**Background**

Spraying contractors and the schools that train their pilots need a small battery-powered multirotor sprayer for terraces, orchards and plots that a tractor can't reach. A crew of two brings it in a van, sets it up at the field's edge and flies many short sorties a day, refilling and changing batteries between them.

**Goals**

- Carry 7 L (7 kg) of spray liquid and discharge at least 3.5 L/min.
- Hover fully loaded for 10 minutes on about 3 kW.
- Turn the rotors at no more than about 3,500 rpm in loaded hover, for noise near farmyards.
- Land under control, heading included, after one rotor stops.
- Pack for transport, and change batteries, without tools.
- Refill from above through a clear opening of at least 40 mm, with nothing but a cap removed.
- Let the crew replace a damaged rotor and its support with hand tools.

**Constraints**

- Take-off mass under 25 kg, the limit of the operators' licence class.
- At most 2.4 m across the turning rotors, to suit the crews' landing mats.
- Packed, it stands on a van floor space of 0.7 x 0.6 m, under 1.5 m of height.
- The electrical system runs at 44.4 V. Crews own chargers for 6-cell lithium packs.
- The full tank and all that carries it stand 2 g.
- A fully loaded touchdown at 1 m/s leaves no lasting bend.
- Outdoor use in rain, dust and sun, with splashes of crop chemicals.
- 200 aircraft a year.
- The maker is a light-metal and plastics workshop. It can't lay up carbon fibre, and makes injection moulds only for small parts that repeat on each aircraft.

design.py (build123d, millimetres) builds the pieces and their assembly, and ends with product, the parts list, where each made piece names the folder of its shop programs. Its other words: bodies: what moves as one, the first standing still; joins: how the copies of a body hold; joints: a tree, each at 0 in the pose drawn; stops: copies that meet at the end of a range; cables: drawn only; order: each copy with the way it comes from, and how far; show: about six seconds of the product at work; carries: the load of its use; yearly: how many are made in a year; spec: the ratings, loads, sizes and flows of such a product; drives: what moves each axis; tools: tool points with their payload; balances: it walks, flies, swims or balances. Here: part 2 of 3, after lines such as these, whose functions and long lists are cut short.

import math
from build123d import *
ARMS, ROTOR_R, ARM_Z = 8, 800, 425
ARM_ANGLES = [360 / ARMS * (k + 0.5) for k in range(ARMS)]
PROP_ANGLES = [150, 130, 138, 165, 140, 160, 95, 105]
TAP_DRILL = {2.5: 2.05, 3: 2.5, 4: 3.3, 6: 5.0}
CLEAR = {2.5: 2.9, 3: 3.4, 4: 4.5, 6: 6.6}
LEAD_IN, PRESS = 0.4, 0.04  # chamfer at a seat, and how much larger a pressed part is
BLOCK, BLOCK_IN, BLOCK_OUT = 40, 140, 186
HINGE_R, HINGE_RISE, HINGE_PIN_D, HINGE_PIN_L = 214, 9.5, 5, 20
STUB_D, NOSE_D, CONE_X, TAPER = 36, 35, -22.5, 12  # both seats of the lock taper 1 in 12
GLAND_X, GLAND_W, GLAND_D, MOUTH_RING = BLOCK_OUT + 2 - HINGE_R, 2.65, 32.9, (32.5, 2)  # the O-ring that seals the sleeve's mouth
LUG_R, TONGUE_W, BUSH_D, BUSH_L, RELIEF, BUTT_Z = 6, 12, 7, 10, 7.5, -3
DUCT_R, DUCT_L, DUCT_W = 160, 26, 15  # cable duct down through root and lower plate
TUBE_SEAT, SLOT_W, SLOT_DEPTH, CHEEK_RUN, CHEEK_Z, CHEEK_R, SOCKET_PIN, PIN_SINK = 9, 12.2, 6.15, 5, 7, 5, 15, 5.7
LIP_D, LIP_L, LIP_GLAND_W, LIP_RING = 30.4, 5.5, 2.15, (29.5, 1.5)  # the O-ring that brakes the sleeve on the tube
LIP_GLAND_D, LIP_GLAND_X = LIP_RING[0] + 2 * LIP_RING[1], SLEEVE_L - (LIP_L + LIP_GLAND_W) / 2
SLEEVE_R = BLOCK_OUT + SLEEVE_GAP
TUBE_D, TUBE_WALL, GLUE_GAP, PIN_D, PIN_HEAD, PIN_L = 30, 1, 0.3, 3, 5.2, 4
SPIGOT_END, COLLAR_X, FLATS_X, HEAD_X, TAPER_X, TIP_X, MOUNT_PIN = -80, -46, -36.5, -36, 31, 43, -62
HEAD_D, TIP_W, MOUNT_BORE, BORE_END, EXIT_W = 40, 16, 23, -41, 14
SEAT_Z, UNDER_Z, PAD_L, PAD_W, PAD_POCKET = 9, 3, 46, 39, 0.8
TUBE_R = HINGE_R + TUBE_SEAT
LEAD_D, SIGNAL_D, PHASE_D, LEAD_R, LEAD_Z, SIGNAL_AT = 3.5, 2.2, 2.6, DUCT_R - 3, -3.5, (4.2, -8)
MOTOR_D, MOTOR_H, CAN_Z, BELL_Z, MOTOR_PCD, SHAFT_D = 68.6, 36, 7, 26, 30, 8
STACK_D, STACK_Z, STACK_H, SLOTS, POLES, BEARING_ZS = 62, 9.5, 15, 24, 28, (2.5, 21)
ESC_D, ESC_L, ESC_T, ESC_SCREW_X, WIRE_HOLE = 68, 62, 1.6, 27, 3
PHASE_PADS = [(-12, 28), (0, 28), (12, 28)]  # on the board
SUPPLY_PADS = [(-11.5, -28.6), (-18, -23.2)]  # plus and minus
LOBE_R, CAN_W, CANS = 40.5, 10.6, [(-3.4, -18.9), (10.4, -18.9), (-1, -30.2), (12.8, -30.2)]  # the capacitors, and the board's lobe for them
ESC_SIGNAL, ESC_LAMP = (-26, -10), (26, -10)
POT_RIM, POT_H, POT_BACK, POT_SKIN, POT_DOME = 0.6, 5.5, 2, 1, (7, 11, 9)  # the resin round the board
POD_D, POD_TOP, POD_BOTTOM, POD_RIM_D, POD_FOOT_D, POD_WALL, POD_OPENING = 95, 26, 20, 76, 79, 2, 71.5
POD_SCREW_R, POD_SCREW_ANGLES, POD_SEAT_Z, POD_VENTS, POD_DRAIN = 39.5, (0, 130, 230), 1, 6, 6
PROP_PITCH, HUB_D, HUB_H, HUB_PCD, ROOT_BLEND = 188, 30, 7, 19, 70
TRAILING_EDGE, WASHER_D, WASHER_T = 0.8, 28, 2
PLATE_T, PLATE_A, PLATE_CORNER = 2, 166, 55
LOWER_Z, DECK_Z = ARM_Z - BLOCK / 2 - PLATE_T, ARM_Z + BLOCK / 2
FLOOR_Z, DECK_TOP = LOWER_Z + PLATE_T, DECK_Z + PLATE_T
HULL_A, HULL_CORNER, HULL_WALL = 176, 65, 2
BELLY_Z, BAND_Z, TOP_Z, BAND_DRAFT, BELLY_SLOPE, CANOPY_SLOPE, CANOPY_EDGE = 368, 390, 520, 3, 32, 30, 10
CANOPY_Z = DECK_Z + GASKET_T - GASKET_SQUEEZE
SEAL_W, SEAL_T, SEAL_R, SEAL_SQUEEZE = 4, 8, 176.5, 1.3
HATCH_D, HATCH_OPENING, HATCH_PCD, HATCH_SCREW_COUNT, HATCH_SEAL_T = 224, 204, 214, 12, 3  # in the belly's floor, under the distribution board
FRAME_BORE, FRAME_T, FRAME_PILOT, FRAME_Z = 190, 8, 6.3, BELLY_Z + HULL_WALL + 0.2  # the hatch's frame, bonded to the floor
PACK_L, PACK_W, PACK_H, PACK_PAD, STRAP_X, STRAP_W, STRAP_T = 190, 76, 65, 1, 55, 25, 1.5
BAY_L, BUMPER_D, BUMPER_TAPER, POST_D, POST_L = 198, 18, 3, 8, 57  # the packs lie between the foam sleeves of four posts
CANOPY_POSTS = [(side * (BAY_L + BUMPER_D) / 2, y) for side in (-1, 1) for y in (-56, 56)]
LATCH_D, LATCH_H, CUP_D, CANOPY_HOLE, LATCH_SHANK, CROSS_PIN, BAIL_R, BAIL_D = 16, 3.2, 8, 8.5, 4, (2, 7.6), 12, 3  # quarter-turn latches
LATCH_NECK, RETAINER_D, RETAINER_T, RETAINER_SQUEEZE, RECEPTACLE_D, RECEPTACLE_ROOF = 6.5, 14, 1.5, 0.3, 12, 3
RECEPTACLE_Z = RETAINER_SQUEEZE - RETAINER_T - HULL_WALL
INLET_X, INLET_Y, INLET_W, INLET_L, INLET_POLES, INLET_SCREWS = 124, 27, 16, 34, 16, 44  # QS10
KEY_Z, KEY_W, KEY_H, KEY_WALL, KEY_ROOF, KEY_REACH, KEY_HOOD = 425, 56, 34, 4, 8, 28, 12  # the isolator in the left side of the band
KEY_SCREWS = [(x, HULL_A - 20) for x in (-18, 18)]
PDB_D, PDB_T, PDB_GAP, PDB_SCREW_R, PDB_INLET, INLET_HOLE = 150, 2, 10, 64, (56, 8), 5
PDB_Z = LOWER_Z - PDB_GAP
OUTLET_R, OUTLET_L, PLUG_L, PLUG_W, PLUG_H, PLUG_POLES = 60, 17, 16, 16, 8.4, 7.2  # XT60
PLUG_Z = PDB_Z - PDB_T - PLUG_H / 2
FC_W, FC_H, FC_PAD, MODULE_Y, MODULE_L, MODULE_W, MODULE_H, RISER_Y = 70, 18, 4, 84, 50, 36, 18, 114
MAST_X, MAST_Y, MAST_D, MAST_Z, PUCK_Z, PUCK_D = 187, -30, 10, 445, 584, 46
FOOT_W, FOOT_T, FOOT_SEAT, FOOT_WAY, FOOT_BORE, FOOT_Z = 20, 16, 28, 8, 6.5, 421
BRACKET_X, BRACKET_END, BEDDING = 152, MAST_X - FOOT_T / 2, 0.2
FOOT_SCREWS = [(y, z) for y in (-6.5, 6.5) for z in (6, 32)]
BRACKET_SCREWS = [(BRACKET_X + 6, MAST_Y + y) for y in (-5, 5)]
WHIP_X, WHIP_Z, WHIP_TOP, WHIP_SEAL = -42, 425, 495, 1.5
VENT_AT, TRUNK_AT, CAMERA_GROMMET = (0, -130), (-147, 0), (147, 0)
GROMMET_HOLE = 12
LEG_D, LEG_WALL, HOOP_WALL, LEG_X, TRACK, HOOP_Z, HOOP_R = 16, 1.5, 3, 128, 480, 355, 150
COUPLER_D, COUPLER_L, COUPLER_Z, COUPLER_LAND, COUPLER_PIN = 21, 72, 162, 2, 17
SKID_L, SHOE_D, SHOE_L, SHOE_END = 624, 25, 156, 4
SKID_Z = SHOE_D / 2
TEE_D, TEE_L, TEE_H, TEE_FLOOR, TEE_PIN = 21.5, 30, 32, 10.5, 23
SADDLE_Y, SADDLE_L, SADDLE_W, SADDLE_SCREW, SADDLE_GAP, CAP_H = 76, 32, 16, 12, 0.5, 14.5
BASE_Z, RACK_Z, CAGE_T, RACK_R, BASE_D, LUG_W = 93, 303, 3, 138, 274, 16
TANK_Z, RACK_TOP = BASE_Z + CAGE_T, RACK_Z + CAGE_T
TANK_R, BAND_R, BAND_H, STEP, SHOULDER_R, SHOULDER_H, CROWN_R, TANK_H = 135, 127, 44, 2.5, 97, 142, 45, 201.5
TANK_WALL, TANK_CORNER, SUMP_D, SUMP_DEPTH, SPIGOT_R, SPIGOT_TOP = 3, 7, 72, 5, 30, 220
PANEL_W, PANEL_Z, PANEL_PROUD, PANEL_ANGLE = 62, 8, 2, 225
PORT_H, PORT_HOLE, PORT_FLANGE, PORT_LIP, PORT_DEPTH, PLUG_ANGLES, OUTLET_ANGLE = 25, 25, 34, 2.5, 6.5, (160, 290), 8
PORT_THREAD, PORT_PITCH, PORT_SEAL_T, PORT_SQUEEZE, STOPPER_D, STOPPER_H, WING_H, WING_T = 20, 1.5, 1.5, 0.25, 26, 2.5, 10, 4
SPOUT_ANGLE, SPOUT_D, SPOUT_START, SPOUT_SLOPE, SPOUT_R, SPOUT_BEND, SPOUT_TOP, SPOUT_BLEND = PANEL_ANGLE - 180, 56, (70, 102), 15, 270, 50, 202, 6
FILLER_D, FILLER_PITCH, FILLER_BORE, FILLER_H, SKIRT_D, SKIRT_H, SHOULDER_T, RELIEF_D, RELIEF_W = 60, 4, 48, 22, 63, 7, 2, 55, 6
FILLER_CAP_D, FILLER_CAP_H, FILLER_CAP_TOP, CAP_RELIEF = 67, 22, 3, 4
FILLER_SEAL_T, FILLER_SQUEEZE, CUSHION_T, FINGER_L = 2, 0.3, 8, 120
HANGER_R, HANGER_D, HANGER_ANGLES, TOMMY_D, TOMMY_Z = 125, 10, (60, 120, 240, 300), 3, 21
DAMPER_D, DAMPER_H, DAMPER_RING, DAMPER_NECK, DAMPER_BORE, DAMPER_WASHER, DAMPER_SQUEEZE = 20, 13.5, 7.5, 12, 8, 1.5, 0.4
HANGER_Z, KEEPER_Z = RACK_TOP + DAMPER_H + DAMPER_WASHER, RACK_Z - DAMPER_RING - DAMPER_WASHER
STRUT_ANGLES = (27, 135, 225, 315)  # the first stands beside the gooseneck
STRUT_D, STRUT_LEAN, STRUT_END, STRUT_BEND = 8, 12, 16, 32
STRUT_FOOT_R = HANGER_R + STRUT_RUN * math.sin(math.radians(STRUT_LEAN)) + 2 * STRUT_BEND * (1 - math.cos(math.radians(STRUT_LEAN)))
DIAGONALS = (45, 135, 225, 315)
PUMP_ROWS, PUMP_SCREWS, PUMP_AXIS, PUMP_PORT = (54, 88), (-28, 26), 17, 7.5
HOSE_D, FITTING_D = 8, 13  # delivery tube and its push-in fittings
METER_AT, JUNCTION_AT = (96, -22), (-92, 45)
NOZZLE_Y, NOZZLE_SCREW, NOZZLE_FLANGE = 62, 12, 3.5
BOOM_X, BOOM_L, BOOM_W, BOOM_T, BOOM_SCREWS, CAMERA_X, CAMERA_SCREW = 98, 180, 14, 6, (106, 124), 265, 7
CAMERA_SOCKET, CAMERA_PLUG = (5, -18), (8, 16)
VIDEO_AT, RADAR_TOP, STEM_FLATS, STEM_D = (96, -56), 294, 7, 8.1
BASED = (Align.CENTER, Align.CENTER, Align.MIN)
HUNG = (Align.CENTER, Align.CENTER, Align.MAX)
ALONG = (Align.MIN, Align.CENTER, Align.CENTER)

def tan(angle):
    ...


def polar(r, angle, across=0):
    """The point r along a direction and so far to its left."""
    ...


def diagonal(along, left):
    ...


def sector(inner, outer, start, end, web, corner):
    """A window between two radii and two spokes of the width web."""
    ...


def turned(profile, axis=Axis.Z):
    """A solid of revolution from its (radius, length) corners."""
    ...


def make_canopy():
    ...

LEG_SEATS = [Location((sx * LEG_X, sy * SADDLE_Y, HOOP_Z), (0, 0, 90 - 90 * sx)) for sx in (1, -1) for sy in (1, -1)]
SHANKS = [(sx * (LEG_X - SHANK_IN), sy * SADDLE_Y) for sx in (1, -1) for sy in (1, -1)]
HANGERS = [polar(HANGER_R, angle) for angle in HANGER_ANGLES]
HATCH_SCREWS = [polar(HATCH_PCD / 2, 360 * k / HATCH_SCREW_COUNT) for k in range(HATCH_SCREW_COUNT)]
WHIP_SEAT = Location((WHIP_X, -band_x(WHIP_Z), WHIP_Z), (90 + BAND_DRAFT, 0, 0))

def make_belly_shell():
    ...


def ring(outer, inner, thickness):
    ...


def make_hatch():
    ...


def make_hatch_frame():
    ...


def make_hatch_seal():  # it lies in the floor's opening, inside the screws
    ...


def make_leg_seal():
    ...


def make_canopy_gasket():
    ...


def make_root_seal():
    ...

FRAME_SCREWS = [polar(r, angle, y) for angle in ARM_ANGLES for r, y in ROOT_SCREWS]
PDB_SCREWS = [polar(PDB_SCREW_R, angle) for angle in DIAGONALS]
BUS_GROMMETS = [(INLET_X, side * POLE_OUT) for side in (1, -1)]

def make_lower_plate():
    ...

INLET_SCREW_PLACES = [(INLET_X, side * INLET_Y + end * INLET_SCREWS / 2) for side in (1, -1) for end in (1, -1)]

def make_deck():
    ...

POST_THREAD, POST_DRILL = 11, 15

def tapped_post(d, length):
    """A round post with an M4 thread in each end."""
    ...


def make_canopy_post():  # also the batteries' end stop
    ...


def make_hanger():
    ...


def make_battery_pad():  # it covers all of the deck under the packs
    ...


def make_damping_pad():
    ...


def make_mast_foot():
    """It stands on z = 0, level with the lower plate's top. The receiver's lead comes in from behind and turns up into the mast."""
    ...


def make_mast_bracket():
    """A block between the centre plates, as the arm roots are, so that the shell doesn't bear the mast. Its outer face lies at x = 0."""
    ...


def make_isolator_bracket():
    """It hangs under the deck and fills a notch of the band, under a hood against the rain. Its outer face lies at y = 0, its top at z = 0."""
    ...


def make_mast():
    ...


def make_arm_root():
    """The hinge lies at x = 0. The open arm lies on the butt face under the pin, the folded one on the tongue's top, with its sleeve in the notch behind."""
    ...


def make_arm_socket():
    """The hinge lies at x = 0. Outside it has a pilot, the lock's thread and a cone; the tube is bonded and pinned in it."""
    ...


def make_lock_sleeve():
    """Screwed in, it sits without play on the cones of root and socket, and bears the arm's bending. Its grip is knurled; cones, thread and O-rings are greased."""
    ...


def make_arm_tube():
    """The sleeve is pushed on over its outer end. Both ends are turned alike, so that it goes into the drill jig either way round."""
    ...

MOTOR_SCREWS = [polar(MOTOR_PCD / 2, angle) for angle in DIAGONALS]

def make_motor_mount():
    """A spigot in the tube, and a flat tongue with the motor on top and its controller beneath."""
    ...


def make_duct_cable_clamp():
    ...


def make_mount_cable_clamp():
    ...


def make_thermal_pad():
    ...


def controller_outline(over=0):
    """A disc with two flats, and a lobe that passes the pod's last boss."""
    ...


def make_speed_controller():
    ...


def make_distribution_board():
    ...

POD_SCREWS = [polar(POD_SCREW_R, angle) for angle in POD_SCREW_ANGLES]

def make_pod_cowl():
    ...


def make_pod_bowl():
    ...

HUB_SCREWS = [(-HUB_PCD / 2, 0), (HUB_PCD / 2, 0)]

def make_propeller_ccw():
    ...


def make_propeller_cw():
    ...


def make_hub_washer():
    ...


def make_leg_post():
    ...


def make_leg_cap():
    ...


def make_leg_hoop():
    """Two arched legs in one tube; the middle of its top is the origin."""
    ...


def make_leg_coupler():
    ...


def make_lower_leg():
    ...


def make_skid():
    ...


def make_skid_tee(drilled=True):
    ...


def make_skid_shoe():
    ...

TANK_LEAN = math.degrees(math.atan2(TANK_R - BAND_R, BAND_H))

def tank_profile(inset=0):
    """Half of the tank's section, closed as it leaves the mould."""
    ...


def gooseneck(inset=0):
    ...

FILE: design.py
def tank_body(inset=0):
    with BuildPart() as panel:  # the raised gauge panel in the band
        low, high = PANEL_Z + inset / 3, BAND_H - inset / 3
        add(turned([(0, low), *[(TANK_R - z * tan(TANK_LEAN) + proud - inset, z) for z, proud in ((low, -1), (low + 3, PANEL_PROUD), (high - 3, PANEL_PROUD), (high, -1))], (0, high)]))
        with BuildSketch():  # its sides slope at 45 degrees
            with Locations(Rot(0, 0, PANEL_ANGLE) * Pos(BAND_R + PANEL_W / 2, 0) * Rot(0, 0, 135) * Pos(inset, inset)):
                Rectangle(TANK_R, TANK_R, align=Align.MIN)
        extrude(amount=BAND_H, mode=Mode.INTERSECT)
    with BuildPart() as body:
        revolve(Plane.XZ * tank_profile(inset), Axis.Z)
        add(gooseneck(inset), rotation=(0, 0, SPOUT_ANGLE))
        fillet(body.edges(Select.NEW), SPOUT_BLEND + inset)
        add(panel.part)
    return body.part


def port(angle):
    """On the tank's skin, z along the outward normal, -x up the wall."""
    return Rot(0, 0, angle) * Location((TANK_R - PORT_H * tan(TANK_LEAN), 0, PORT_H), (0, 90 - TANK_LEAN, 0))


# Two side drains, the outlet, and, the sump's drain and the vent
PORTS = [*[port(angle) for angle in (*PLUG_ANGLES, OUTLET_ANGLE)], Location((0, 0, -SUMP_DEPTH), (180, 0, -SPOUT_ANGLE)), Pos(0, 0, SPIGOT_TOP)]
SPOUT = Pos(*polar(SPOUT_R, SPOUT_ANGLE), SPOUT_TOP)


def make_tank():
    with BuildPart() as tank:
        add(tank_body())
        add(tank_body(TANK_WALL), mode=Mode.SUBTRACT)
        for seats, d in ((PORTS, PORT_HOLE), ([SPOUT], FILLER_BORE)):
            with Locations(*seats):
                Cylinder(d / 2, 4 * TANK_WALL, mode=Mode.SUBTRACT)
    return tank.part


def make_filler_neck():
    """It is spun on the end of the gooseneck, at z = 0, until it welds."""
    bore, spout, skirt, relief, crest = [d / 2 for d in (FILLER_BORE, SPOUT_D, SKIRT_D, RELIEF_D, FILLER_D)]
    return turned([(bore, 0), (spout, 0), (spout, LEAD_IN - SKIRT_H), (spout + LEAD_IN, -SKIRT_H), (skirt, -SKIRT_H), (skirt, SHOULDER_T), (relief, SHOULDER_T),
                   (relief, SHOULDER_T + RELIEF_W), (crest, SHOULDER_T + RELIEF_W), (crest, FILLER_H), (bore, FILLER_H)])


def make_filler_cap():
    """The inside of its roof lies at z = 0. Its grip is knurled."""
    r, skirt = FILLER_CAP_D / 2, FILLER_CAP_TOP - FILLER_CAP_H
    return turned([(0, 0), (FILLER_D / 2, 0), (FILLER_D / 2, skirt), (r, skirt), (r, FILLER_CAP_TOP - 1), (r - 1, FILLER_CAP_TOP), (0, FILLER_CAP_TOP)])


def make_tank_cushion():
    return ring(2 * CROWN_R, 2 * SPIGOT_R + 1, CUSHION_T)


PUMP_SCREW_PLACES = [diagonal(along, row) for row in PUMP_ROWS for along in PUMP_SCREWS]
STRUT_HEADS = [polar(HANGER_R, angle) for angle in STRUT_ANGLES]


def make_rack():
    with BuildPart() as rack:
        with BuildSketch() as plate:
            RegularPolygon(RACK_R, 8)
            fillet(plate.vertices(), 20)
            with Locations(*HANGERS, STRUT_HEADS[0]):
                Circle(DAMPER_D / 2 + 2)
            Circle(SPIGOT_R + 1, mode=Mode.SUBTRACT)
            for start, end in ((225, 315), (315, 380)):
                add(sector(48, 92, start, end, 22, 8), mode=Mode.SUBTRACT)
            with Locations(Rot(0, 0, DIAGONALS[0])):  # between the pumps' screws, and for the delivery hoses
                with Locations((-1, sum(PUMP_ROWS) / 2 + 4)):
                    RectangleRounded(36, 54, 8, mode=Mode.SUBTRACT)
                with Locations((73, 68)):
                    RectangleRounded(26, 54, 10, mode=Mode.SUBTRACT)
                with Locations((-70, 16)):
                    RectangleRounded(36, 26, 8, mode=Mode.SUBTRACT)
            for places, d in ((HANGERS, DAMPER_NECK), (STRUT_HEADS, CLEAR[4]), (PUMP_SCREW_PLACES + [(x, 0) for x in BOOM_SCREWS], CLEAR[3]), ([diagonal(*METER_AT), diagonal(*JUNCTION_AT)], 12.4), ([VIDEO_AT], 6.5)):
                with Locations(*places):
                    Circle(d / 2, mode=Mode.SUBTRACT)
        extrude(amount=CAGE_T)
    return rack.part


NOZZLE_SEATS = [Location((0, side * NOZZLE_Y, BASE_Z), (0, 0, DIAGONALS[0])) for side in (1, -1)]
NOZZLE_SCREWS = [tuple((seat * Pos(0, side * NOZZLE_SCREW)).position)[:2] for seat in NOZZLE_SEATS for side in (1, -1)]
STRUT_FEET = [polar(STRUT_FOOT_R, angle) for angle in STRUT_ANGLES]


def make_base_plate():
    with BuildPart() as base:
        with BuildSketch() as plate:
            Circle(BASE_D / 2)
            for angle in STRUT_ANGLES:
                with Locations(polar(STRUT_FOOT_R / 2, angle)):
                    SlotCenterToCenter(STRUT_FOOT_R, LUG_W, rotation=angle)
            fillet(plate.vertices().filter_by(lambda v: abs(math.hypot(v.X, v.Y) - BASE_D / 2) < 0.01 and abs(v.Y) > 1), 12)
            Circle(SUMP_D / 2 + 0.5, mode=Mode.SUBTRACT)
            for inner, start, end in zip((84, 50, 84, 50), STRUT_ANGLES, (*STRUT_ANGLES[1:], STRUT_ANGLES[0] + 360)):
                add(sector(inner, 120, start, end, 18, 8), mode=Mode.SUBTRACT)
            for places, d in ((STRUT_FEET, CLEAR[4]), (NOZZLE_SCREWS, 2.5)):
                with Locations(*places):
                    Circle(d / 2, mode=Mode.SUBTRACT)
        extrude(amount=CAGE_T)
    return base.part


def make_strut():
    """Its foot is the origin; it leans toward -x."""
    height, lean = RACK_Z - TANK_Z, STRUT_FOOT_R - HANGER_R
    knee = STRUT_END + STRUT_BEND * tan(STRUT_LEAN / 2)
    with BuildPart() as strut:
        with BuildLine(Plane.XZ) as path:
            FilletPolyline((0, 0), (0, knee), (-lean, height - knee), (-lean, height), radius=STRUT_BEND)
        with BuildSketch():
            Circle(STRUT_D / 2)
        sweep(path=path.line)
        for end in (Location(), Location((-lean, 0, height), (180, 0, 0))):
            with Locations(end):
                Cylinder(4 / 2, POST_THREAD, align=BASED, mode=Mode.SUBTRACT)
                Cylinder(TAP_DRILL[4] / 2, POST_DRILL, align=BASED, mode=Mode.SUBTRACT)
    return strut.part


CAMERA_SCREWS = (CAMERA_X - CAMERA_SCREW, CAMERA_X + CAMERA_SCREW)


def make_camera_boom():
    with BuildPart() as boom:
        Box(BOOM_L, BOOM_W, BOOM_T, align=ALONG)
        for places, d in ((BOOM_SCREWS, 3), (CAMERA_SCREWS, CLEAR[3])):
            with Locations(*[(x - BOOM_X, 0) for x in places]):
                Cylinder(d / 2, BOOM_T, mode=Mode.SUBTRACT)
    return boom.part


STEM_L = HOOP_Z - CAP_H - RADAR_TOP


def make_radar_stem():
    """Hexagon bar: it stands in for the head of one screw of a leg cap, and takes a spanner."""
    with BuildPart() as stem:
        with BuildSketch():
            RegularPolygon(STEM_FLATS / 2, 6, major_radius=False)
        extrude(amount=STEM_L)
        add(tapped_post(STEM_D, STEM_L), mode=Mode.INTERSECT)
    return stem.part


# ---------------------------------------------------------------- Bought parts

def screw(head, d, length, key, top):
    """A socket screw from its head's (radius, height) corners; the shank points down."""
    with BuildPart() as body:
        add(turned([(0, -length), (0.39 * d, -length), (d / 2, 0.12 * d - length), *head, (0, top)]))
        with BuildSketch(Plane.XY.offset(top)):
            RegularPolygon(key / 2, 6, major_radius=False)
        extrude(amount=-0.35 * d, mode=Mode.SUBTRACT)
    return body.part


def button_screw(d, length):
    across, high, key = {2.5: (4.7, 1.4, 1.5), 3: (5.7, 1.65, 2), 4: (7.6, 2.2, 2.5), 6: (10.5, 3.3, 4)}[d]
    return screw([(d / 2, 0), (across / 2, 0), (across / 2, 0.15 * high), (0.45 * across, 0.42 * high), (0.22 * across + 0.1, high)], d, length, key, high)


def make_cap_screw():
    return screw([(2, 0), (3.5, 0), (3.5, 3.6), (3.15, 4)], 4, 20, 3, 4)


def make_motor_screw():
    return screw([(2, -2.48), (4.48, 0)], 4, 10, 2.5, 0)


def tapping_screw(length):
    with BuildPart() as body:
        add(turned([(0, -length), (0.3, -length), (1.45, 2.3 - length), (1.45, 0), (2.75, 0), (2.75, 1.4), (1.8, 2.4), (0, 2.4)]))
        with Locations((0, 0, 2.4)):
            Box(3, 0.6, 2.4, mode=Mode.SUBTRACT)
            Box(0.6, 3, 2.4, mode=Mode.SUBTRACT)
    return body.part


def stud(length):
    return screw([(2, -0.4), (1.6, 0)], 4, length, 2, 0)


def make_hinge_pin():
    r = HINGE_PIN_D / 2
    return turned([(0, 0), (r - 0.5, 0), (r, 0.5), (r, HINGE_PIN_L - 0.5), (r - 0.5, HINGE_PIN_L), (0, HINGE_PIN_L)])


def o_ring(bore, cord):
    with BuildPart() as seal:
        Torus((bore + cord) / 2, cord / 2)
    return seal.part


def grooved_pin(head):
    """It goes through one wall only. head: its (radius, height) corners."""
    r = (PIN_D + PRESS) / 2
    return turned([(0, -PIN_L), (r - 0.4, -PIN_L), (r, 0.6 - PIN_L), *head])


def make_socket_pin():
    return grooved_pin([((PIN_D + PRESS) / 2, (PIN_D + PRESS - PIN_HEAD) / 2), (PIN_HEAD / 2, 0), (0, 0)])


def make_mount_pin():
    return grooved_pin([((PIN_D + PRESS) / 2, 0), (PIN_HEAD / 2, 0), (PIN_HEAD / 2 - 0.3, 1), (1, 1.8), (0, 1.8)])


def make_leg_tie():
    with BuildPart() as tie:
        with BuildSketch():
            RegularPolygon(10 / 2, 6, major_radius=False)
        extrude(amount=BLOCK)
        Cylinder(6 / 2, 14, align=HUNG)
        with Locations((0, 0, BLOCK)):
            Hole(6 / 2, 14)
    return tie.part


def make_controller_potting():
    """It covers all but the back that the mount cools, the screws and the capacitors' tops. The room that it shares with the board's parts is drawn hollow"""
    top, (dome_l, dome_w, dome_h) = ESC_T + POT_H, POT_DOME
    with BuildPart() as resin:
        extrude(Pos(0, 0, -POT_BACK) * controller_outline(POT_RIM), POT_BACK + top)
        Box(2 * ESC_D, HEAD_D + 1, POT_BACK, align=HUNG, mode=Mode.SUBTRACT)
        with Locations((*ESC_SIGNAL, ESC_T), (*ESC_LAMP, ESC_T)):
            Box(dome_l, dome_w, dome_h, align=BASED)
            Box(dome_l - 2 * POT_SKIN, dome_w - 2 * POT_SKIN, dome_h - POT_SKIN, align=BASED, mode=Mode.SUBTRACT)
        extrude(controller_outline(), ESC_T, mode=Mode.SUBTRACT)
        extrude(controller_outline(-POT_RIM), top - POT_SKIN, mode=Mode.SUBTRACT)
        with Locations((-ESC_SCREW_X, 0, ESC_T), (ESC_SCREW_X, 0, ESC_T)):
            Cylinder(3.2 + POT_RIM, POT_H, align=BASED)
            Cylinder(3.2, POT_H, align=BASED, mode=Mode.SUBTRACT)
        with Locations(*CANS):
            Box(CAN_W, CAN_W, 2 * top, align=BASED, mode=Mode.SUBTRACT)
        for places, d, way_out in ((SUPPLY_PADS, LEAD_D, BASED), ([ESC_SIGNAL, ESC_LAMP], SIGNAL_D, BASED), (PHASE_PADS, PHASE_D, HUNG)):
            with Locations(*places):
                Cylinder(d / 2, 2 * top, align=way_out, mode=Mode.SUBTRACT)
    return resin.part


def spring_pin(length):
    r, end = (PIN_D + PRESS) / 2, length / 2
    return turned([(r - 0.6, -end), (r - 0.3, -end), (r, 0.6 - end), (r, end - 0.6), (r - 0.3, end), (r - 0.6, end)])


def thin_nut(d, flats, high):
    with BuildPart() as nut:
        with BuildSketch():
            RegularPolygon(flats / 2, 6, major_radius=False)
            Circle(d / 2, mode=Mode.SUBTRACT)
        extrude(amount=high)
    return nut.part


def grommet(hole, bore, flange, lip, depth):
    """A top-hat grommet: its flange stands on z = 0, its sleeve is a little larger than the hole."""
    r = hole / 2 + 0.2
    return turned([(bore / 2, -depth), (r - 0.7, -depth), (r, 1 - depth), (r, 0), (flange / 2, 0), (flange / 2, lip - 1), (flange / 2 - 1, lip), (bore / 2, lip)])


def make_motor_stator():
    with BuildPart() as stator:
        add(turned([(8, 0), (22, 0), (22, 6), (11, 6), (11, BELL_Z), (8, BELL_Z), (8, BEARING_ZS[1]), (7, BEARING_ZS[1]), (7, BEARING_ZS[0] + 5), (8, BEARING_ZS[0] + 5)]))
        with BuildSketch(Plane.XY.offset(STACK_Z)):
            Circle(19)
            Circle(17, mode=Mode.SUBTRACT)
            with PolarLocations(14, 4):
                Rectangle(7, 3)
            with PolarLocations(24, SLOTS):
                Rectangle(12, 2.6)
            with PolarLocations(STACK_D / 2 - 0.75, SLOTS):
                Rectangle(1.2, 6)
        extrude(amount=STACK_H)
        with Locations(*MOTOR_SCREWS):
            Cylinder(4 / 2, 6, align=BASED, mode=Mode.SUBTRACT)
    return stator.part


def make_motor_winding():  # a coil on each tooth, joined by a ring of end leads
    with BuildPart() as coil:
        with BuildSketch(Plane.YZ.offset(20)):
            with Locations((0, STACK_Z + STACK_H / 2)):
                RectangleRounded(5, STACK_H + 4, 1.5)
                Rectangle(2.6, STACK_H, mode=Mode.SUBTRACT)
        extrude(amount=9)
    with BuildPart() as winding:
        with PolarLocations(0, SLOTS):
            add(coil.part)
        with Locations((0, 0, STACK_Z - 2.4)):
            add(ring(46, 42, 1.4))
    return winding.part


def make_motor_can():
    with BuildPart() as can:
        with BuildSketch(Plane.XY.offset(CAN_Z)):
            Circle(MOTOR_D / 2)
            Circle(MOTOR_D / 2 - 1.2, mode=Mode.SUBTRACT)
        extrude(amount=BELL_Z - CAN_Z)
        with BuildSketch(Plane.XY.offset(STACK_Z)):  # magnets
            with PolarLocations(STACK_D / 2 + 1.4, POLES):
                Rectangle(2, 5.4)
        extrude(amount=STACK_H)
    return can.part


def make_motor_bell():
    r, shaft = MOTOR_D / 2, SHAFT_D / 2
    with BuildPart() as bell:
        add(turned([(0, 0.6), (5, 0.6), (5, 2.4), (shaft - 0.02, 2.4), (shaft - 0.02, BELL_Z + 0.1), (5, BELL_Z + 0.1), (5, BELL_Z + 1.5), (15, BELL_Z + 1.5), (16, MOTOR_H - 4),
                    (r - 4, MOTOR_H - 4), (r - 1.5, BELL_Z + 3), (r - 1.5, BELL_Z), (r, BELL_Z), (r, BELL_Z + 4.5), (r - 3.5, MOTOR_H - 1), (15, MOTOR_H - 1), (15, MOTOR_H),
                    (shaft, MOTOR_H), (shaft, MOTOR_H + 5.5), (shaft - 0.5, MOTOR_H + 6), (0, MOTOR_H + 6)]))
        with BuildSketch(Plane.XY.offset(BELL_Z)):
            with PolarLocations(0, 6):
                add(sector(18.5, 28, 0, 60, 6, 2.5))
            with Locations(*HUB_SCREWS):
                Circle(4 / 2)
        extrude(amount=MOTOR_H, mode=Mode.SUBTRACT)
    return bell.part


def make_pod_lamp():
    with BuildPart() as lamp:
        with BuildSketch(Plane.XZ):
            with BuildLine():
                Polyline((14, 0), (POD_DRAIN / 2 - 0.05, 0), (POD_DRAIN / 2 - 0.05, -4), (0, -4), (0, 12))
                TangentArc((0, 12), (14, 0), tangent=(1, 0))
            make_face()
        revolve(axis=Axis.Z)
    return lamp.part


def case(length, width, height, corner, sockets=()):
    """A module's case on z = 0; sockets are the middles of its keyed sockets, each with the way it faces."""
    with BuildPart() as box:
        Box(length, width, height, align=BASED)
        fillet(box.edges().filter_by(Axis.Z), corner)
        chamfer(box.faces().sort_by(Axis.Z)[-1].edges(), min(1, corner / 2))
        with Locations(*[Location(at, (0, 0, angle)) for at, angle in sockets]):
            Box(3, 8, 4.5)
            Box(6, 6.5, 3, align=ALONG, mode=Mode.SUBTRACT)
    return box.part


FC_Z = FLOOR_Z + FC_PAD
FC_SIDE = FC_W / 2 * tan(ARM_ANGLES[0])


def make_flight_controller():
    rows = [(y, 13) for y in (-FC_SIDE, 0, FC_SIDE)] + [(y, 5) for y in (-8, 8)]
    return case(FC_W, FC_W, FC_H, 6, [((*polar(FC_W / 2, angle, y), z), angle) for angle in (0, 90, 180, 270) for y, z in rows])


def make_module():
    return case(MODULE_L, MODULE_W, MODULE_H, 3, [((0, side * MODULE_W / 2, 11), side * 90) for side in (1, -1)])


def make_battery():
    with BuildPart() as pack:
        Box(PACK_L, PACK_W, PACK_H, align=BASED)
        fillet(pack.edges().filter_by(Axis.X), 5)
    return pack.part


def make_battery_strap():
    high = PACK_H + PACK_PAD + PLATE_T
    with BuildPart() as strap:
        with BuildSketch(Plane.YZ):
            with Locations((0, high / 2)):
                Rectangle(2 * (PACK_W + STRAP_T), high + 2 * STRAP_T)
                Rectangle(2 * PACK_W, high, mode=Mode.SUBTRACT)
        extrude(amount=STRAP_W / 2, both=True)
        fillet(strap.edges().filter_by(Axis.X).filter_by(lambda e: abs(e.center().Y) > PACK_W + 1), STRAP_T)
    return strap.part


def make_battery_socket():
    with BuildPart() as socket:
        with BuildSketch():
            SlotOverall(INLET_SCREWS + 9, INLET_W, rotation=90)
            with GridLocations(0, INLET_SCREWS, 1, 2):
                Circle(3 / 2, mode=Mode.SUBTRACT)
        extrude(amount=5)
        with BuildSketch(Plane.XY.offset(-10)):
            RectangleRounded(INLET_W, INLET_L, 3)
        extrude(amount=17)
        with BuildSketch(Plane.XY.offset(7)):
            Trapezoid(INLET_L - 4, INLET_W - 4, 80, rotation=90)
        extrude(amount=-10, mode=Mode.SUBTRACT)
    return socket.part


def make_battery_plug():
    with BuildPart() as plug:
        with BuildSketch():
            RectangleRounded(INLET_W, INLET_L, 3)
        extrude(amount=22)
        with BuildSketch():
            Trapezoid(INLET_L - 4 + PRESS, INLET_W - 4 + PRESS, 80, rotation=90)
        extrude(amount=-9.5)
    return plug.part


def make_isolator_key():  # a plug whose poles are bridged, with a loop to pull it by
    with BuildPart() as key:
        add(make_battery_plug())
        with BuildSketch(Plane.YZ):
            with Locations((0, 32)):
                RectangleRounded(INLET_L - 2, 32, 10)
                with Locations((0, 1)):
                    RectangleRounded(INLET_L - 12, 20, 6, mode=Mode.SUBTRACT)
        extrude(amount=3, both=True)
    return key.part


CROSS_PIN_Z, BAIL_Z = RECEPTACLE_Z - RECEPTACLE_ROOF - CROSS_PIN[0] / 2, LATCH_H / 2
RECEPTACLE_H = TOP_Z + RECEPTACLE_Z - DECK_TOP - POST_L


def make_latch_stud():
    """Its head bears on the canopy at z = 0; its cross pin lies along x when it is shut, and keeps it captive behind the rubber retainer."""
    head, cup, neck, shank, tip = LATCH_D / 2, CUP_D / 2, LATCH_NECK / 2, LATCH_SHANK / 2, CROSS_PIN_Z - 3
    with BuildPart() as stud:
        add(turned([(0, tip), (shank - 1, tip), (shank, tip + 1.5), (shank, RECEPTACLE_Z + 0.2), (neck, RECEPTACLE_Z + 0.2), (neck, 0.2 - HULL_WALL), (cup, 0.2 - HULL_WALL),
                    (cup, 0), (head, 0), (head, LATCH_H - 0.5), (head - 0.5, LATCH_H), (0, LATCH_H)]))
        with Locations((0, 0, CROSS_PIN_Z)):
            Cylinder(CROSS_PIN[0] / 2, CROSS_PIN[1], rotation=(0, 90, 0))
        with Locations((0, 0, BAIL_Z)):
            Cylinder(BAIL_D / 4 + 0.05, 2 * LATCH_D, rotation=(90, 0, 0), mode=Mode.SUBTRACT)
    return stud.part


def make_latch_bail():  # it lies flat in flight, and is raised to turn the stud
    with BuildPart() as bail:
        with BuildSketch(Plane.YZ):
            with Locations((BAIL_R, 0)):
                Circle(BAIL_D / 2)
        revolve(axis=Axis.Z, revolution_arc=180)
        for side in (1, -1):
            with Locations(Location((0, side * (BAIL_R + BAIL_D / 2 + 0.1), 0), (side * 90, 0, 0))):
                Cylinder(BAIL_D / 2 + 0.05, BAIL_R + BAIL_D / 2 - LATCH_D / 2, align=BASED)
                Cylinder(BAIL_D / 4, BAIL_R - 3, align=BASED)
    return bail.part


def make_latch_receptacle():
    """Its top is z = 0. The cross pin enters by the slot along y, and has room for a quarter turn under the roof."""
    pin, length = CROSS_PIN[0], CROSS_PIN[1] + 0.8
    with BuildPart() as receptacle:
        Cylinder(RECEPTACLE_D / 2, RECEPTACLE_H, align=HUNG)
        with Locations((0, 0, -RECEPTACLE_H)):
            Cylinder(4 / 2, 8, align=HUNG)
        Hole(LATCH_SHANK / 2 + 0.15, RECEPTACLE_H - 4)
        Box(pin + 0.2, length, RECEPTACLE_ROOF, align=HUNG, mode=Mode.SUBTRACT)
        with BuildSketch(Plane.XY.offset(-RECEPTACLE_ROOF)):
            with PolarLocations(0, 2):
                with Locations((-pin / 2 - 0.05, -pin / 2 - 0.05)):
                    Rectangle(length, length, align=Align.MIN)
            Circle(length / 2, mode=Mode.INTERSECT)
        extrude(amount=-pin - 1, mode=Mode.SUBTRACT)
    return receptacle.part


def make_post_sleeve():
    r, bore, top = BUMPER_D / 2, (POST_D - 0.3) / 2, POST_L - 1
    return turned([(bore, 0), (r, 0), (r, top - 3 * BUMPER_TAPER), (r - BUMPER_TAPER, top), (bore, top)])


def xt60_key(over=0):
    with BuildSketch(Plane.YZ) as key:
        Trapezoid(PLUG_W - 2.5 + over, PLUG_H - 2.5 + over, 70)
    return key.sketch


def make_arm_outlet():  # XT60 socket, its mouth at x = 0
    with BuildPart() as outlet:
        Box(OUTLET_L, PLUG_W, PLUG_H, align=(Align.MAX, Align.CENTER, Align.CENTER))
        extrude(xt60_key(), -7.5, mode=Mode.SUBTRACT)
    return outlet.part


def make_arm_plug():  # XT60 plug
    with BuildPart() as plug:
        Box(PLUG_L, PLUG_W, PLUG_H - 0.4, align=ALONG)
        fillet(plug.edges().filter_by(Axis.X), 1.5)
        extrude(xt60_key(PRESS), -7)
    return plug.part


def make_puck():
    r = PUCK_D / 2
    with BuildPart() as puck:
        with BuildSketch(Plane.XZ) as profile:
            Polygon((0, 0), (MAST_D / 2 + 0.05, 0), (MAST_D / 2 + 0.05, -10), (MAST_D / 2 + 1.5, -10), (MAST_D / 2 + 2.5, 0), (r, 0), (r, 10), (0, 13), align=None)
            fillet(profile.vertices().group_by(Axis.X)[-1], 4)
        revolve(axis=Axis.Z)
    return puck.part


def make_stub_antenna():
    """Its threaded shank passes down through z = 0; the hinged whip stands upright."""
    knee = Location((0, 0, 11), (-90 - BAND_DRAFT, 0, 0))
    with BuildPart() as antenna:
        Cylinder(6 / 2, 8, align=HUNG)
        Cylinder(5.5, 11, align=BASED)
        with Locations(knee):
            add(turned([(0, -7), (7, -7), (7, 38), (5.5, 42), (5, WHIP_TOP - WHIP_Z - 2), (3, WHIP_TOP - WHIP_Z), (0, WHIP_TOP - WHIP_Z)]))
    return antenna.part


def make_video_antenna():
    return turned([(0, -9), (3, -9), (3, 0), (4.5, 0), (4.5, 4), (2, 7), (1.6, 52), (0, 52)])


def make_breather():
    r = GROMMET_HOLE / 2 + 0.2
    return turned([(0, -5), (r - 0.7, -5), (r, -4), (r, 0), (8.5, 0), (8.5, 7), (7, 9), (0, 9)])


def make_damper():
    """The upper bush, on z = 0; its neck lines the rack's hole."""
    r, bore, neck, h = DAMPER_D / 2, DAMPER_BORE / 2, DAMPER_NECK / 2, DAMPER_H + DAMPER_SQUEEZE
    return turned([(bore, -CAGE_T), (neck, -CAGE_T), (neck, 0), (r, 0), (r, 2), (r - 1.5, h / 2), (r, h - 2), (r, h), (bore, h)])


def make_tank_boss():
    """It is spun in the tank's hole until it welds; its flange stands on z = 0."""
    bore, spigot, flange = PORT_THREAD / 2, PORT_HOLE / 2, PORT_FLANGE / 2
    return turned([(bore, -PORT_DEPTH), (spigot - LEAD_IN, -PORT_DEPTH), (spigot, LEAD_IN - PORT_DEPTH), (spigot, 0), (flange, 0), (flange, PORT_LIP - 1), (flange - 1, PORT_LIP), (bore, PORT_LIP)])


STOPPER_L = PORT_LIP + PORT_DEPTH + 1
STOPPER = [(PORT_THREAD / 2 - 1, -STOPPER_L), (PORT_THREAD / 2, 1 - STOPPER_L), (PORT_THREAD / 2, 0), (STOPPER_D / 2, 0), (STOPPER_D / 2, STOPPER_H)]  # thread and flange of all that screws into a boss


def make_drain_plug():
    with BuildPart() as plug:
        add(turned([(0, -STOPPER_L), *STOPPER, (0, STOPPER_H)]))
        with BuildSketch(Plane.XZ):
            with Locations((0, STOPPER_H + WING_H / 2 - 1)):
                RectangleRounded(STOPPER_D - 1, WING_H + 2, 3)
        extrude(amount=WING_T / 2, both=True)
    return plug.part


def make_vent_valve():
    """Air passes both ways under its roof; a float, left out, shuts it against liquid"""
    with BuildPart() as valve:
        add(turned([(4, -STOPPER_L), *STOPPER, (11, STOPPER_H), (11, 12), (STOPPER_D / 2, 12), (STOPPER_D / 2, 15), (0, 16), (0, 12), (4, 12)]))
        with Locations((0, 0, 8)):
            Cylinder(2.5, STOPPER_D, rotation=(0, 90, 0), mode=Mode.SUBTRACT)
    return valve.part


def make_pump():
    """Along x: motor, eccentric chamber and diaphragm head, with the inlet over the outlet."""
    with BuildPart() as pump:
        with Locations((-48, 0, PUMP_AXIS)):
            Cylinder(14, 58, rotation=(0, 90, 0), align=BASED)
        with BuildSketch(Plane.YZ.offset(10)):
            with Locations((0, PUMP_AXIS - 1)):
                RectangleRounded(30, 32, 5)
        extrude(amount=34)
        with Locations((PUMP_SCREWS[0], 0, 0)):
            Box(14, 22, 8, align=BASED)
        for z in (PUMP_AXIS - PUMP_PORT, PUMP_AXIS + PUMP_PORT):
            with Locations((44, 0, z)):
                Cylinder(FITTING_D / 2, 8, rotation=(0, 90, 0), align=BASED)
                Cylinder(HOSE_D / 2, 8, rotation=(0, 90, 0), align=BASED, mode=Mode.SUBTRACT)
                Cylinder(1.8, 24, rotation=(0, 90, 0), mode=Mode.SUBTRACT)
        with Locations((0, 0, PUMP_AXIS)):  # rooms of armature and eccentric, and the shaft's bearings
            add(turned([(0, -46), (1.55, -46), (1.55, -42), (9.5, -42), (9.5, 4), (1.55, 4), (1.55, 13), (8, 13), (8, 22), (0, 22)], Axis.X), mode=Mode.SUBTRACT)
        with Locations(*[(x, 0) for x in PUMP_SCREWS]):
            Cylinder(3 / 2, 6, align=BASED, mode=Mode.SUBTRACT)
    return pump.part


def make_pump_rotor():
    with BuildPart() as rotor:
        add(turned([(0, -45.8), (1.5, -45.8), (1.5, -41.8), (4, -41.8), (4, -34), (9, -32), (9, 0), (3, 3.8), (1.5, 3.8), (1.5, 20), (0, 20)], Axis.X))
        with Locations((17, 1.5, 0)):
            Cylinder(5, 6, rotation=(0, 90, 0))
    return rotor.part


def make_flow_meter():
    """Turbine meter: inlet from below through its threaded stem, and one outlet for each pump."""
    with BuildPart() as meter:
        add(turned([(3.5, -20), (4.5, -20), (4.5, -11), (6, -11), (6, 0), (11, 0), (11, 32), (9, 34), (0, 34), (0, 28), (8.5, 28), (8.5, 6), (3.5, 6)]))
        with Locations(*[(x, 5, PUMP_AXIS + PUMP_PORT) for x in (-5, 5)]):
            Cylinder(3, 13, rotation=(-90, 0, 0), align=BASED)
            Cylinder(1.8, 13, rotation=(-90, 0, 0), align=BASED, mode=Mode.SUBTRACT)
    return meter.part


def make_junction():
    return turned([(0, -11), (6, -11), (6, 0), (10, 0), (10, 20), (10.8, 20), (10.8, 28), (10, 28), (10, 42), (8, 44), (0, 44)])


def make_suction_elbow():
    """Its strainer finger reaches down into the sump; the barb points up the wall."""
    with BuildPart() as elbow:
        add(turned([(0, -FINGER_L), (4, -FINGER_L), (4, -STOPPER_L), *STOPPER, (7, STOPPER_H), (7, 16), (0, 16)]))
        with Locations((0, 0, 9)):
            Cylinder(4.5, 22, rotation=(0, -90, 0), align=BASED)
            Cylinder(3.5, 22, rotation=(0, -90, 0), align=BASED, mode=Mode.SUBTRACT)
        with Locations((0, 0, 12.5)):
            Cylinder(3.2, FINGER_L + 13, align=HUNG, mode=Mode.SUBTRACT)
    return elbow.part


def make_nozzle():
    """It hangs from z = 0, with its push-in fitting toward +x and its fan slit below."""
    with BuildPart() as nozzle:
        with BuildSketch():
            SlotCenterToCenter(2 * NOZZLE_SCREW, 9, rotation=90)
            with GridLocations(0, 2 * NOZZLE_SCREW, 1, 2):
                Circle(CLEAR[2.5] / 2, mode=Mode.SUBTRACT)
        extrude(amount=-NOZZLE_FLANGE)
        add(turned([(0, 0), (7.5, 0), (7.5, -14), (4, -14.5), (3, -16), (0, -16)]))
        with Locations((0, 0, -7.5)):
            Cylinder(FITTING_D / 2 - 0.3, 17, rotation=(0, 90, 0), align=BASED)
            Cylinder(1.8, 17, rotation=(0, 90, 0), align=BASED, mode=Mode.SUBTRACT)
        with Locations((9, 0, -7.5)):
            Cylinder(HOSE_D / 2, 8, rotation=(0, 90, 0), align=BASED, mode=Mode.SUBTRACT)
        with Locations((0, 0, -6)):
            Cylinder(0.9, 10, align=HUNG, mode=Mode.SUBTRACT)
    return nozzle.part


def make_camera():
    with BuildPart() as camera:
        Box(26, 26, 32, align=HUNG)
        fillet(camera.edges(), 2.5)
        with Locations(Location((10, 0, -18), (0, 100, 0))):
            add(turned([(0, 0), (7.5, 0), (7.5, 10), (6, 10), (6, 9), (0, 9.6)]))
        with Locations((-CAMERA_SCREW, 0), (CAMERA_SCREW, 0)):
            Cylinder(3 / 2, 6, align=HUNG, mode=Mode.SUBTRACT)
        with Locations(Location((-13, *CAMERA_SOCKET), (0, -90, 0))):
            Hole(6 / 2, 6)
    return camera.part


def make_camera_plug():
    r, length = CAMERA_PLUG[0] / 2, CAMERA_PLUG[1]
    return turned([(0, -5.5), (3, -5.5), (3, 0), (r, 0), (r, length - 5), (r - 1.5, length), (0, length)])


def make_radar():
    with BuildPart() as radar:
        Box(30, 28, 45, align=HUNG)
        fillet(radar.edges(), 4)
        Cylinder(4 / 2, 8, align=BASED)
    return radar.part


# ---------------------------------------------------------------- Places

DOWN = Rot(180, 0, 0)
ARM = [Location((0, 0, ARM_Z), (0, 0, angle)) for angle in ARM_ANGLES]
HINGE = [arm * Pos(HINGE_R, 0) for arm in ARM]
POD = [arm * Pos(ROTOR_R, 0) for arm in ARM]
MOTOR = [pod * Pos(0, 0, SEAT_Z) for pod in POD]
ROTOR = [motor * Rot(0, 0, turn - angle) for motor, turn, angle in zip(MOTOR, PROP_ANGLES, ARM_ANGLES)]
LAMP_ARM = 6
FEET = [(sx * LEG_X, sy * TRACK / 2) for sx in (1, -1) for sy in (1, -1)]
UPRIGHT = Rot(0, -90, 0)

RACK = Location((0, 0, RACK_TOP), (0, 0, DIAGONALS[0]))
PUMPS = [RACK * Pos(0, row) for row in PUMP_ROWS]
TANK_PORTS = [Pos(0, 0, TANK_Z) * seat for seat in PORTS]
STOPPERS = [seat * Pos(0, 0, PORT_LIP + PORT_SEAL_T - PORT_SQUEEZE) for seat in TANK_PORTS]
DRAINS, OUTLET, VENT = (0, 1, 3), 2, 4  # which port is which
FILLER = Pos(0, 0, TANK_Z) * SPOUT
FILLER_CAP = FILLER * Pos(0, 0, FILLER_H + FILLER_SEAL_T - FILLER_SQUEEZE)
LATCHES = [Location((x, y, TOP_Z), (0, 0, 0 if x > 0 else 180)) for x, y in CANOPY_POSTS]
ISOLATOR = Location(Plane((0, HULL_A, KEY_Z), x_dir=(0, 0, 1), z_dir=(0, 1, 0)))
CAMERA_LEAD = Location((CAMERA_X - 13, CAMERA_SOCKET[0], RACK_Z - BOOM_T + CAMERA_SOCKET[1]), (0, -90, 0))
CAP_SCREWS = [seat * Pos(x, 0, -CAP_H) * DOWN for seat in LEG_SEATS for x in (-SADDLE_SCREW, SADDLE_SCREW)]
STEM_XY = (-LEG_X - SADDLE_SCREW, SADDLE_Y)
PACK_Z = DECK_TOP + PACK_PAD

if __name__ == "__main__":
    canopy, belly, canopy_gasket, root_seal = make_canopy(), make_belly_shell(), make_canopy_gasket(), make_root_seal()
    root, socket, sleeve, arm_tube, mount = make_arm_root(), make_arm_socket(), make_lock_sleeve(), make_arm_tube(), make_motor_mount()
    stator, winding, can, bell, bearing = make_motor_stator(), make_motor_winding(), make_motor_can(), make_motor_bell(), ring(16, SHAFT_D, 5)
    esc, potting, thermal_pad, cowl, bowl = make_speed_controller(), make_controller_potting(), make_thermal_pad(), make_pod_cowl(), make_pod_bowl()
    ccw, cw, prop_washer = make_propeller_ccw(), make_propeller_cw(), make_hub_washer()
    hinge_pin, bush, mouth_ring, lip_ring = make_hinge_pin(), ring(BUSH_D + PRESS, HINGE_PIN_D + 0.04, BUSH_L), o_ring(*MOUTH_RING), o_ring(*LIP_RING)
    socket_pin, mount_pin, leg_pin, leg_tie = make_socket_pin(), make_mount_pin(), spring_pin(20), make_leg_tie()
    m2_5x6, m3x6, m3x8, m3x10, m3x25 = [button_screw(*size) for size in ((2.5, 6), (3, 6), (3, 8), (3, 10), (3, 25))]
    m4x8, m4x12, m4x16, m4x35, m6x12 = [button_screw(*size) for size in ((4, 8), (4, 12), (4, 16), (4, 35), (6, 12))]
    cap_screw, motor_screw, leg_seal = make_cap_screw(), make_motor_screw(), make_leg_seal()
    short_screw, pod_screw = tapping_screw(9.5), tapping_screw(16)
    leg_post, leg_cap, hoop, coupler, lower_leg = make_leg_post(), make_leg_cap(), make_leg_hoop(), make_leg_coupler(), make_lower_leg()
    tee, skid, shoe, hanger, damper, strut = make_skid_tee(), make_skid(), make_skid_shoe(), make_hanger(), make_damper(), make_strut()
    canopy_post, battery, strap = make_canopy_post(), make_battery(), make_battery_strap()
    battery_socket, battery_plug, module = make_battery_socket(), make_battery_plug(), make_module()
    post_sleeve, retainer = make_post_sleeve(), ring(RETAINER_D, LATCH_NECK - 0.3, RETAINER_T)
    latch_stud, latch_bail, receptacle = make_latch_stud(), make_latch_bail(), make_latch_receptacle()
    damper_ring, damper_washer = ring(DAMPER_D, DAMPER_BORE, DAMPER_RING + DAMPER_SQUEEZE), ring(DAMPER_D + 2, 4.3, DAMPER_WASHER)
    damper_sleeve = ring(DAMPER_BORE, 4.3, DAMPER_H + CAGE_T + DAMPER_RING)
    duct_clamp, mount_clamp = make_duct_cable_clamp(), make_mount_cable_clamp()
    outlet, arm_plug = make_arm_outlet(), make_arm_plug()
    pump, pump_rotor, nozzle, drain_plug = make_pump(), make_pump_rotor(), make_nozzle(), make_drain_plug()
    spacer, m12_nut, m6_nut = thin_nut(3, 5.5, PDB_GAP), thin_nut(12, 18, 6), thin_nut(6, 10, 3.2)
    hanger_grommet = grommet(GROMMET_HOLE + 2, HANGER_D - 0.3, 18, 12, 4)
    cable_grommet, lead_grommet = [grommet(GROMMET_HOLE, bore, 16, 6, 4) for bore in (5, 2.5)]
    tank_boss, port_seal = make_tank_boss(), ring(STOPPER_D, PORT_THREAD, PORT_SEAL_T)
    assembly = Compound(children=[
        Pos(0, 0, LOWER_Z) * make_lower_plate(),  # Lower plate-1
        Pos(0, 0, DECK_Z) * make_deck(),  # Deck-1
        Pos(0, 0, DECK_Z) * belly,  # Belly shell-1
        Pos(0, 0, CANOPY_Z) * canopy,  # Canopy-1
        Pos(0, 0, DECK_Z) * canopy_gasket,  # Canopy gasket-1
        Pos(0, 0, FRAME_Z) * make_hatch_frame(),  # Hatch frame-1
        Pos(0, 0, FRAME_Z - HATCH_SEAL_T) * make_hatch_seal(),  # Hatch seal-1
        Pos(0, 0, BELLY_Z - HULL_WALL) * make_hatch(),  # Hatch-1
        *[Pos(x, y, BELLY_Z - HULL_WALL) * DOWN * short_screw for x, y in HATCH_SCREWS],  # Hatch screw
        *[hinge * root for hinge in HINGE],  # Arm root
        *[arm * Location((SEAL_R, 0, 0), (90, 90, 0)) * root_seal for arm in ARM],  # Root seal
        *[Pos(x, y, LOWER_Z) * DOWN * m4x8 for x, y in FRAME_SCREWS],  # Frame screw, thread lock
        *[Pos(x, y, DECK_TOP) * m4x8 for x, y in FRAME_SCREWS],  # Frame screw, thread lock
        *[hinge * Location((0, BUSH_L / 2, HINGE_RISE), (90, 0, 0)) * bush for hinge in HINGE],  # Hinge bush
        *[hinge * Location((0, HINGE_PIN_L / 2, HINGE_RISE), (90, 0, 0)) * hinge_pin for hinge in HINGE],  # Hinge pin
        *[hinge * socket for hinge in HINGE],  # Arm socket
        *[hinge * Location((GLAND_X + GLAND_W / 2, 0, 0), (0, 90, 0)) * mouth_ring for hinge in HINGE],  # Lock O-ring
        *[arm * Location((SLEEVE_R + LIP_GLAND_X + LIP_GLAND_W / 2, 0, 0), (0, 90, 0)) * lip_ring for arm in ARM],  # Lip O-ring
        *[arm * Pos(SLEEVE_R, 0) * sleeve for arm in ARM],  # Lock sleeve
        *[arm * Pos(TUBE_R, 0) * arm_tube for arm in ARM],  # Arm tube
        *[hinge * Pos(SOCKET_PIN, 0, (NOSE_D + PIN_HEAD - PIN_SINK) / 2) * socket_pin for hinge in HINGE],  # Socket pin
        *[pod * Pos(MOUNT_PIN, 0, TUBE_D / 2) * mount_pin for pod in POD],  # Mount pin
        *[pod * mount for pod in POD],  # Motor mount
        *[pod * Location(Plane.YZ.offset(SPIGOT_END + 1)) * mount_clamp for pod in POD],  # Mount cable clamp
        *[arm * Pos(DUCT_R, 0, 0.5 - BLOCK / 2) * duct_clamp for arm in ARM],  # Duct cable clamp
        *[motor * stator for motor in MOTOR],  # Motor stator
        *[motor * winding for motor in MOTOR],  # Motor winding
        *[motor * Pos(0, 0, z) * bearing for motor in MOTOR for z in BEARING_ZS],  # Motor bearing
        *[rotor * can for rotor in ROTOR],  # Motor rotor
        *[rotor * bell for rotor in ROTOR],  # Motor bell
        *[pod * Pos(x, y, UNDER_Z + PAD_POCKET) * DOWN * motor_screw for pod in POD for x, y in MOTOR_SCREWS],  # Motor screw, thread lock
        *[pod * Pos(0, 0, UNDER_Z + PAD_POCKET) * DOWN * thermal_pad for pod in POD],  # Thermal pad
        *[pod * Pos(0, 0, UNDER_Z) * DOWN * esc for pod in POD],  # Speed controller
        *[pod * Pos(0, 0, UNDER_Z) * DOWN * potting for pod in POD],  # Controller potting
        *[pod * Pos(x, 0, UNDER_Z - ESC_T) * DOWN * m3x6 for pod in POD for x in (-ESC_SCREW_X, ESC_SCREW_X)],  # Controller screw, thread lock
        *[pod * cowl for pod in POD],  # Pod cowl
        *[pod * bowl for pod in POD],  # Pod bowl
        *[pod * Pos(x, y, POD_SEAT_Z) * DOWN * pod_screw for pod in POD for x, y in POD_SCREWS],  # Pod screw
        POD[LAMP_ARM] * Pos(0, 0, -POD_BOTTOM) * DOWN * make_pod_lamp(),  # Pod lamp-1
        *[rotor * Pos(0, 0, MOTOR_H) * ccw for rotor in ROTOR[0::2]],  # Propeller CCW
        *[rotor * Pos(0, 0, MOTOR_H) * cw for rotor in ROTOR[1::2]],  # Propeller CW
        *[rotor * Pos(0, 0, MOTOR_H + HUB_H) * prop_washer for rotor in ROTOR],  # Hub washer
        *[rotor * Pos(x, y, MOTOR_H + HUB_H + WASHER_T) * m4x16 for rotor in ROTOR for x, y in HUB_SCREWS],  # Hub screw, thread lock
        Pos(0, 0, PDB_Z) * DOWN * make_distribution_board(),  # Distribution board-1
        *[arm * Pos(OUTLET_R + OUTLET_L, 0, PLUG_Z - ARM_Z) * outlet for arm in ARM],  # Arm outlet
        *[arm * Pos(OUTLET_R + OUTLET_L, 0, PLUG_Z - ARM_Z) * arm_plug for arm in ARM],  # Arm plug
        *[Pos(x, y, PDB_Z) * spacer for x, y in PDB_SCREWS],  # Board spacer
        *[Pos(x, y, FLOOR_Z) * m3x6 for x, y in PDB_SCREWS],  # Board screw, thread lock
        *[Pos(x, y, PDB_Z - PDB_T) * DOWN * m3x6 for x, y in PDB_SCREWS],  # Board screw, thread lock
        Pos(0, 0, FLOOR_Z) * make_damping_pad(),  # Damping pad-1
        Pos(0, 0, FC_Z) * make_flight_controller(),  # Flight controller-1
        Pos(0, MODULE_Y, FLOOR_Z) * module,  # Power module-1
        Pos(0, -MODULE_Y, FLOOR_Z) * module,  # Radio receiver-1
        *[Pos(x, y, DECK_TOP) * canopy_post for x, y in CANOPY_POSTS],  # Canopy post
        *[Pos(x, y, DECK_TOP) * post_sleeve for x, y in CANOPY_POSTS],  # Post sleeve
        *[Pos(x, y, DECK_Z) * DOWN * m4x8 for x, y in CANOPY_POSTS],  # Post screw, thread lock
        *[latch * Pos(0, 0, RECEPTACLE_Z) * receptacle for latch in LATCHES],  # Latch receptacle, thread lock
        *[latch * latch_stud for latch in LATCHES],  # Latch stud
        *[latch * Pos(0, 0, BAIL_Z) * latch_bail for latch in LATCHES],  # Latch bail
        *[latch * Pos(0, 0, -HULL_WALL - RETAINER_T) * retainer for latch in LATCHES],  # Latch retainer
        Pos(0, 0, DECK_TOP) * make_battery_pad(),  # Battery pad-1
        *[Pos(0, side * PACK_W / 2, PACK_Z) * battery for side in (1, -1)],  # Battery
        *[Pos(x, 0, DECK_Z) * strap for x in (-STRAP_X, STRAP_X)],  # Battery strap
        *[Pos(INLET_X, side * INLET_Y, DECK_TOP) * battery_socket for side in (1, -1)],  # Battery socket
        *[Pos(x, y, DECK_Z) * DOWN * m3x6 for x, y in INLET_SCREW_PLACES],  # Socket screw, nylon patch
        *[Pos(INLET_X, side * INLET_Y, DECK_TOP + 7) * battery_plug for side in (1, -1)],  # Battery plug
        Pos(0, HULL_A, DECK_Z) * make_isolator_bracket(),  # Isolator bracket-1
        *[Pos(x, y, DECK_TOP) * short_screw for x, y in KEY_SCREWS],  # Isolator bracket screw
        ISOLATOR * battery_socket,  # Isolator socket-1
        *[ISOLATOR * Pos(0, end * INLET_SCREWS / 2, -KEY_WALL) * DOWN * m3x8 for end in (1, -1)],  # Isolator screw, nylon patch
        ISOLATOR * Pos(0, 0, 7) * make_isolator_key(),  # Isolator key-1
        Pos(MAST_X, MAST_Y, FLOOR_Z) * make_mast_foot(),  # Mast foot-1
        *[Location((MAST_X + FOOT_T / 2, MAST_Y + y, FLOOR_Z + z), (0, 90, 0)) * m3x25 for y, z in FOOT_SCREWS],  # Foot screw, thread lock
        Pos(BRACKET_END, MAST_Y, FLOOR_Z) * make_mast_bracket(),  # Mast bracket-1
        *[Pos(x, y, LOWER_Z) * DOWN * m3x8 for x, y in BRACKET_SCREWS],  # Bracket screw, thread lock
        *[Pos(x, y, DECK_TOP) * m3x8 for x, y in BRACKET_SCREWS],  # Bracket screw, thread lock
        Pos(MAST_X, MAST_Y, MAST_Z) * UPRIGHT * make_mast(),  # Mast-1
        Pos(MAST_X, MAST_Y, PUCK_Z) * make_puck(),  # Satellite receiver-1
        WHIP_SEAT * make_stub_antenna(),  # Radio antenna-1
        WHIP_SEAT * Pos(0, 0, -HULL_WALL) * DOWN * ring(12, 6, WHIP_SEAL),  # Antenna seal-1
        WHIP_SEAT * Pos(0, 0, -HULL_WALL - 0.9 * WHIP_SEAL) * DOWN * m6_nut,  # Antenna nut, thread lock-1
        Pos(*VENT_AT, BELLY_Z) * DOWN * make_breather(),  # Breather vent-1
        *[seat * cable_grommet for seat in (Pos(*TRUNK_AT, BELLY_Z) * DOWN, *[Pos(*at, FLOOR_Z) for at in BUS_GROMMETS])],  # Cable grommet
        *[seat * lead_grommet for seat in (Pos(*CAMERA_GROMMET, BELLY_Z) * DOWN, Pos(*CAMERA_GROMMET, FLOOR_Z))],  # Lead grommet
        *[seat * leg_post for seat in LEG_SEATS],  # Leg post
        *[Pos(x, y, BELLY_Z) * leg_seal for x, y in SHANKS],  # Leg seal
        *[Pos(x, y, FLOOR_Z) * leg_tie for x, y in SHANKS],  # Leg tie, thread lock
        *[Pos(x, y, DECK_TOP) * m6x12 for x, y in SHANKS],  # Leg screw, thread lock
        *[seat * leg_cap for seat in LEG_SEATS],  # Leg cap
        *[seat * cap_screw for seat in CAP_SCREWS if (seat.position - Vector(*STEM_XY, HOOP_Z - CAP_H)).length > 1],  # Cap screw, thread lock
        *[Pos(x, 0, HOOP_Z) * hoop for x in (LEG_X, -LEG_X)],  # Leg hoop
        *[Pos(x, y, COUPLER_Z) * coupler for x, y in FEET],  # Leg coupler
        *[Pos(x, y, SKID_Z + TEE_FLOOR) * UPRIGHT * lower_leg for x, y in FEET],  # Lower leg
        *[Pos(x, y, SKID_Z) * tee for x, y in FEET],  # Skid tee
        *[Location((-SKID_L / 2, y, SKID_Z), (90, 0, 0)) * skid for y in (TRACK / 2, -TRACK / 2)],  # Skid
        *[Location((x, y, z), (0, 90, 0)) * leg_pin for z in (COUPLER_Z + COUPLER_PIN, COUPLER_Z - COUPLER_PIN, SKID_Z + TEE_PIN) for x, y in FEET],  # Leg pin
        *[Location((x, y, SKID_Z), (90, 0, 0)) * leg_pin for x, y in FEET],  # Leg pin
        *[Location((math.copysign(SKID_L / 2 + SHOE_END - SHOE_L, x), y, SKID_Z), (0, math.copysign(90, x), 0)) * shoe for x, y in FEET],  # Skid shoe
        *[Pos(x, y, HANGER_Z) * hanger for x, y in HANGERS],  # Hanger
        *[Pos(x, y, FLOOR_Z) * m4x8 for x, y in HANGERS],  # Hanger screw, thread lock
        *[Pos(x, y, BELLY_Z) * DOWN * hanger_grommet for x, y in HANGERS],  # Hanger grommet
        *[Pos(x, y, RACK_TOP) * damper for x, y in HANGERS],  # Damper
        *[Pos(x, y, RACK_Z) * DOWN * damper_ring for x, y in HANGERS],  # Damper ring
        *[Pos(x, y, KEEPER_Z + DAMPER_WASHER) * damper_sleeve for x, y in HANGERS],  # Damper sleeve
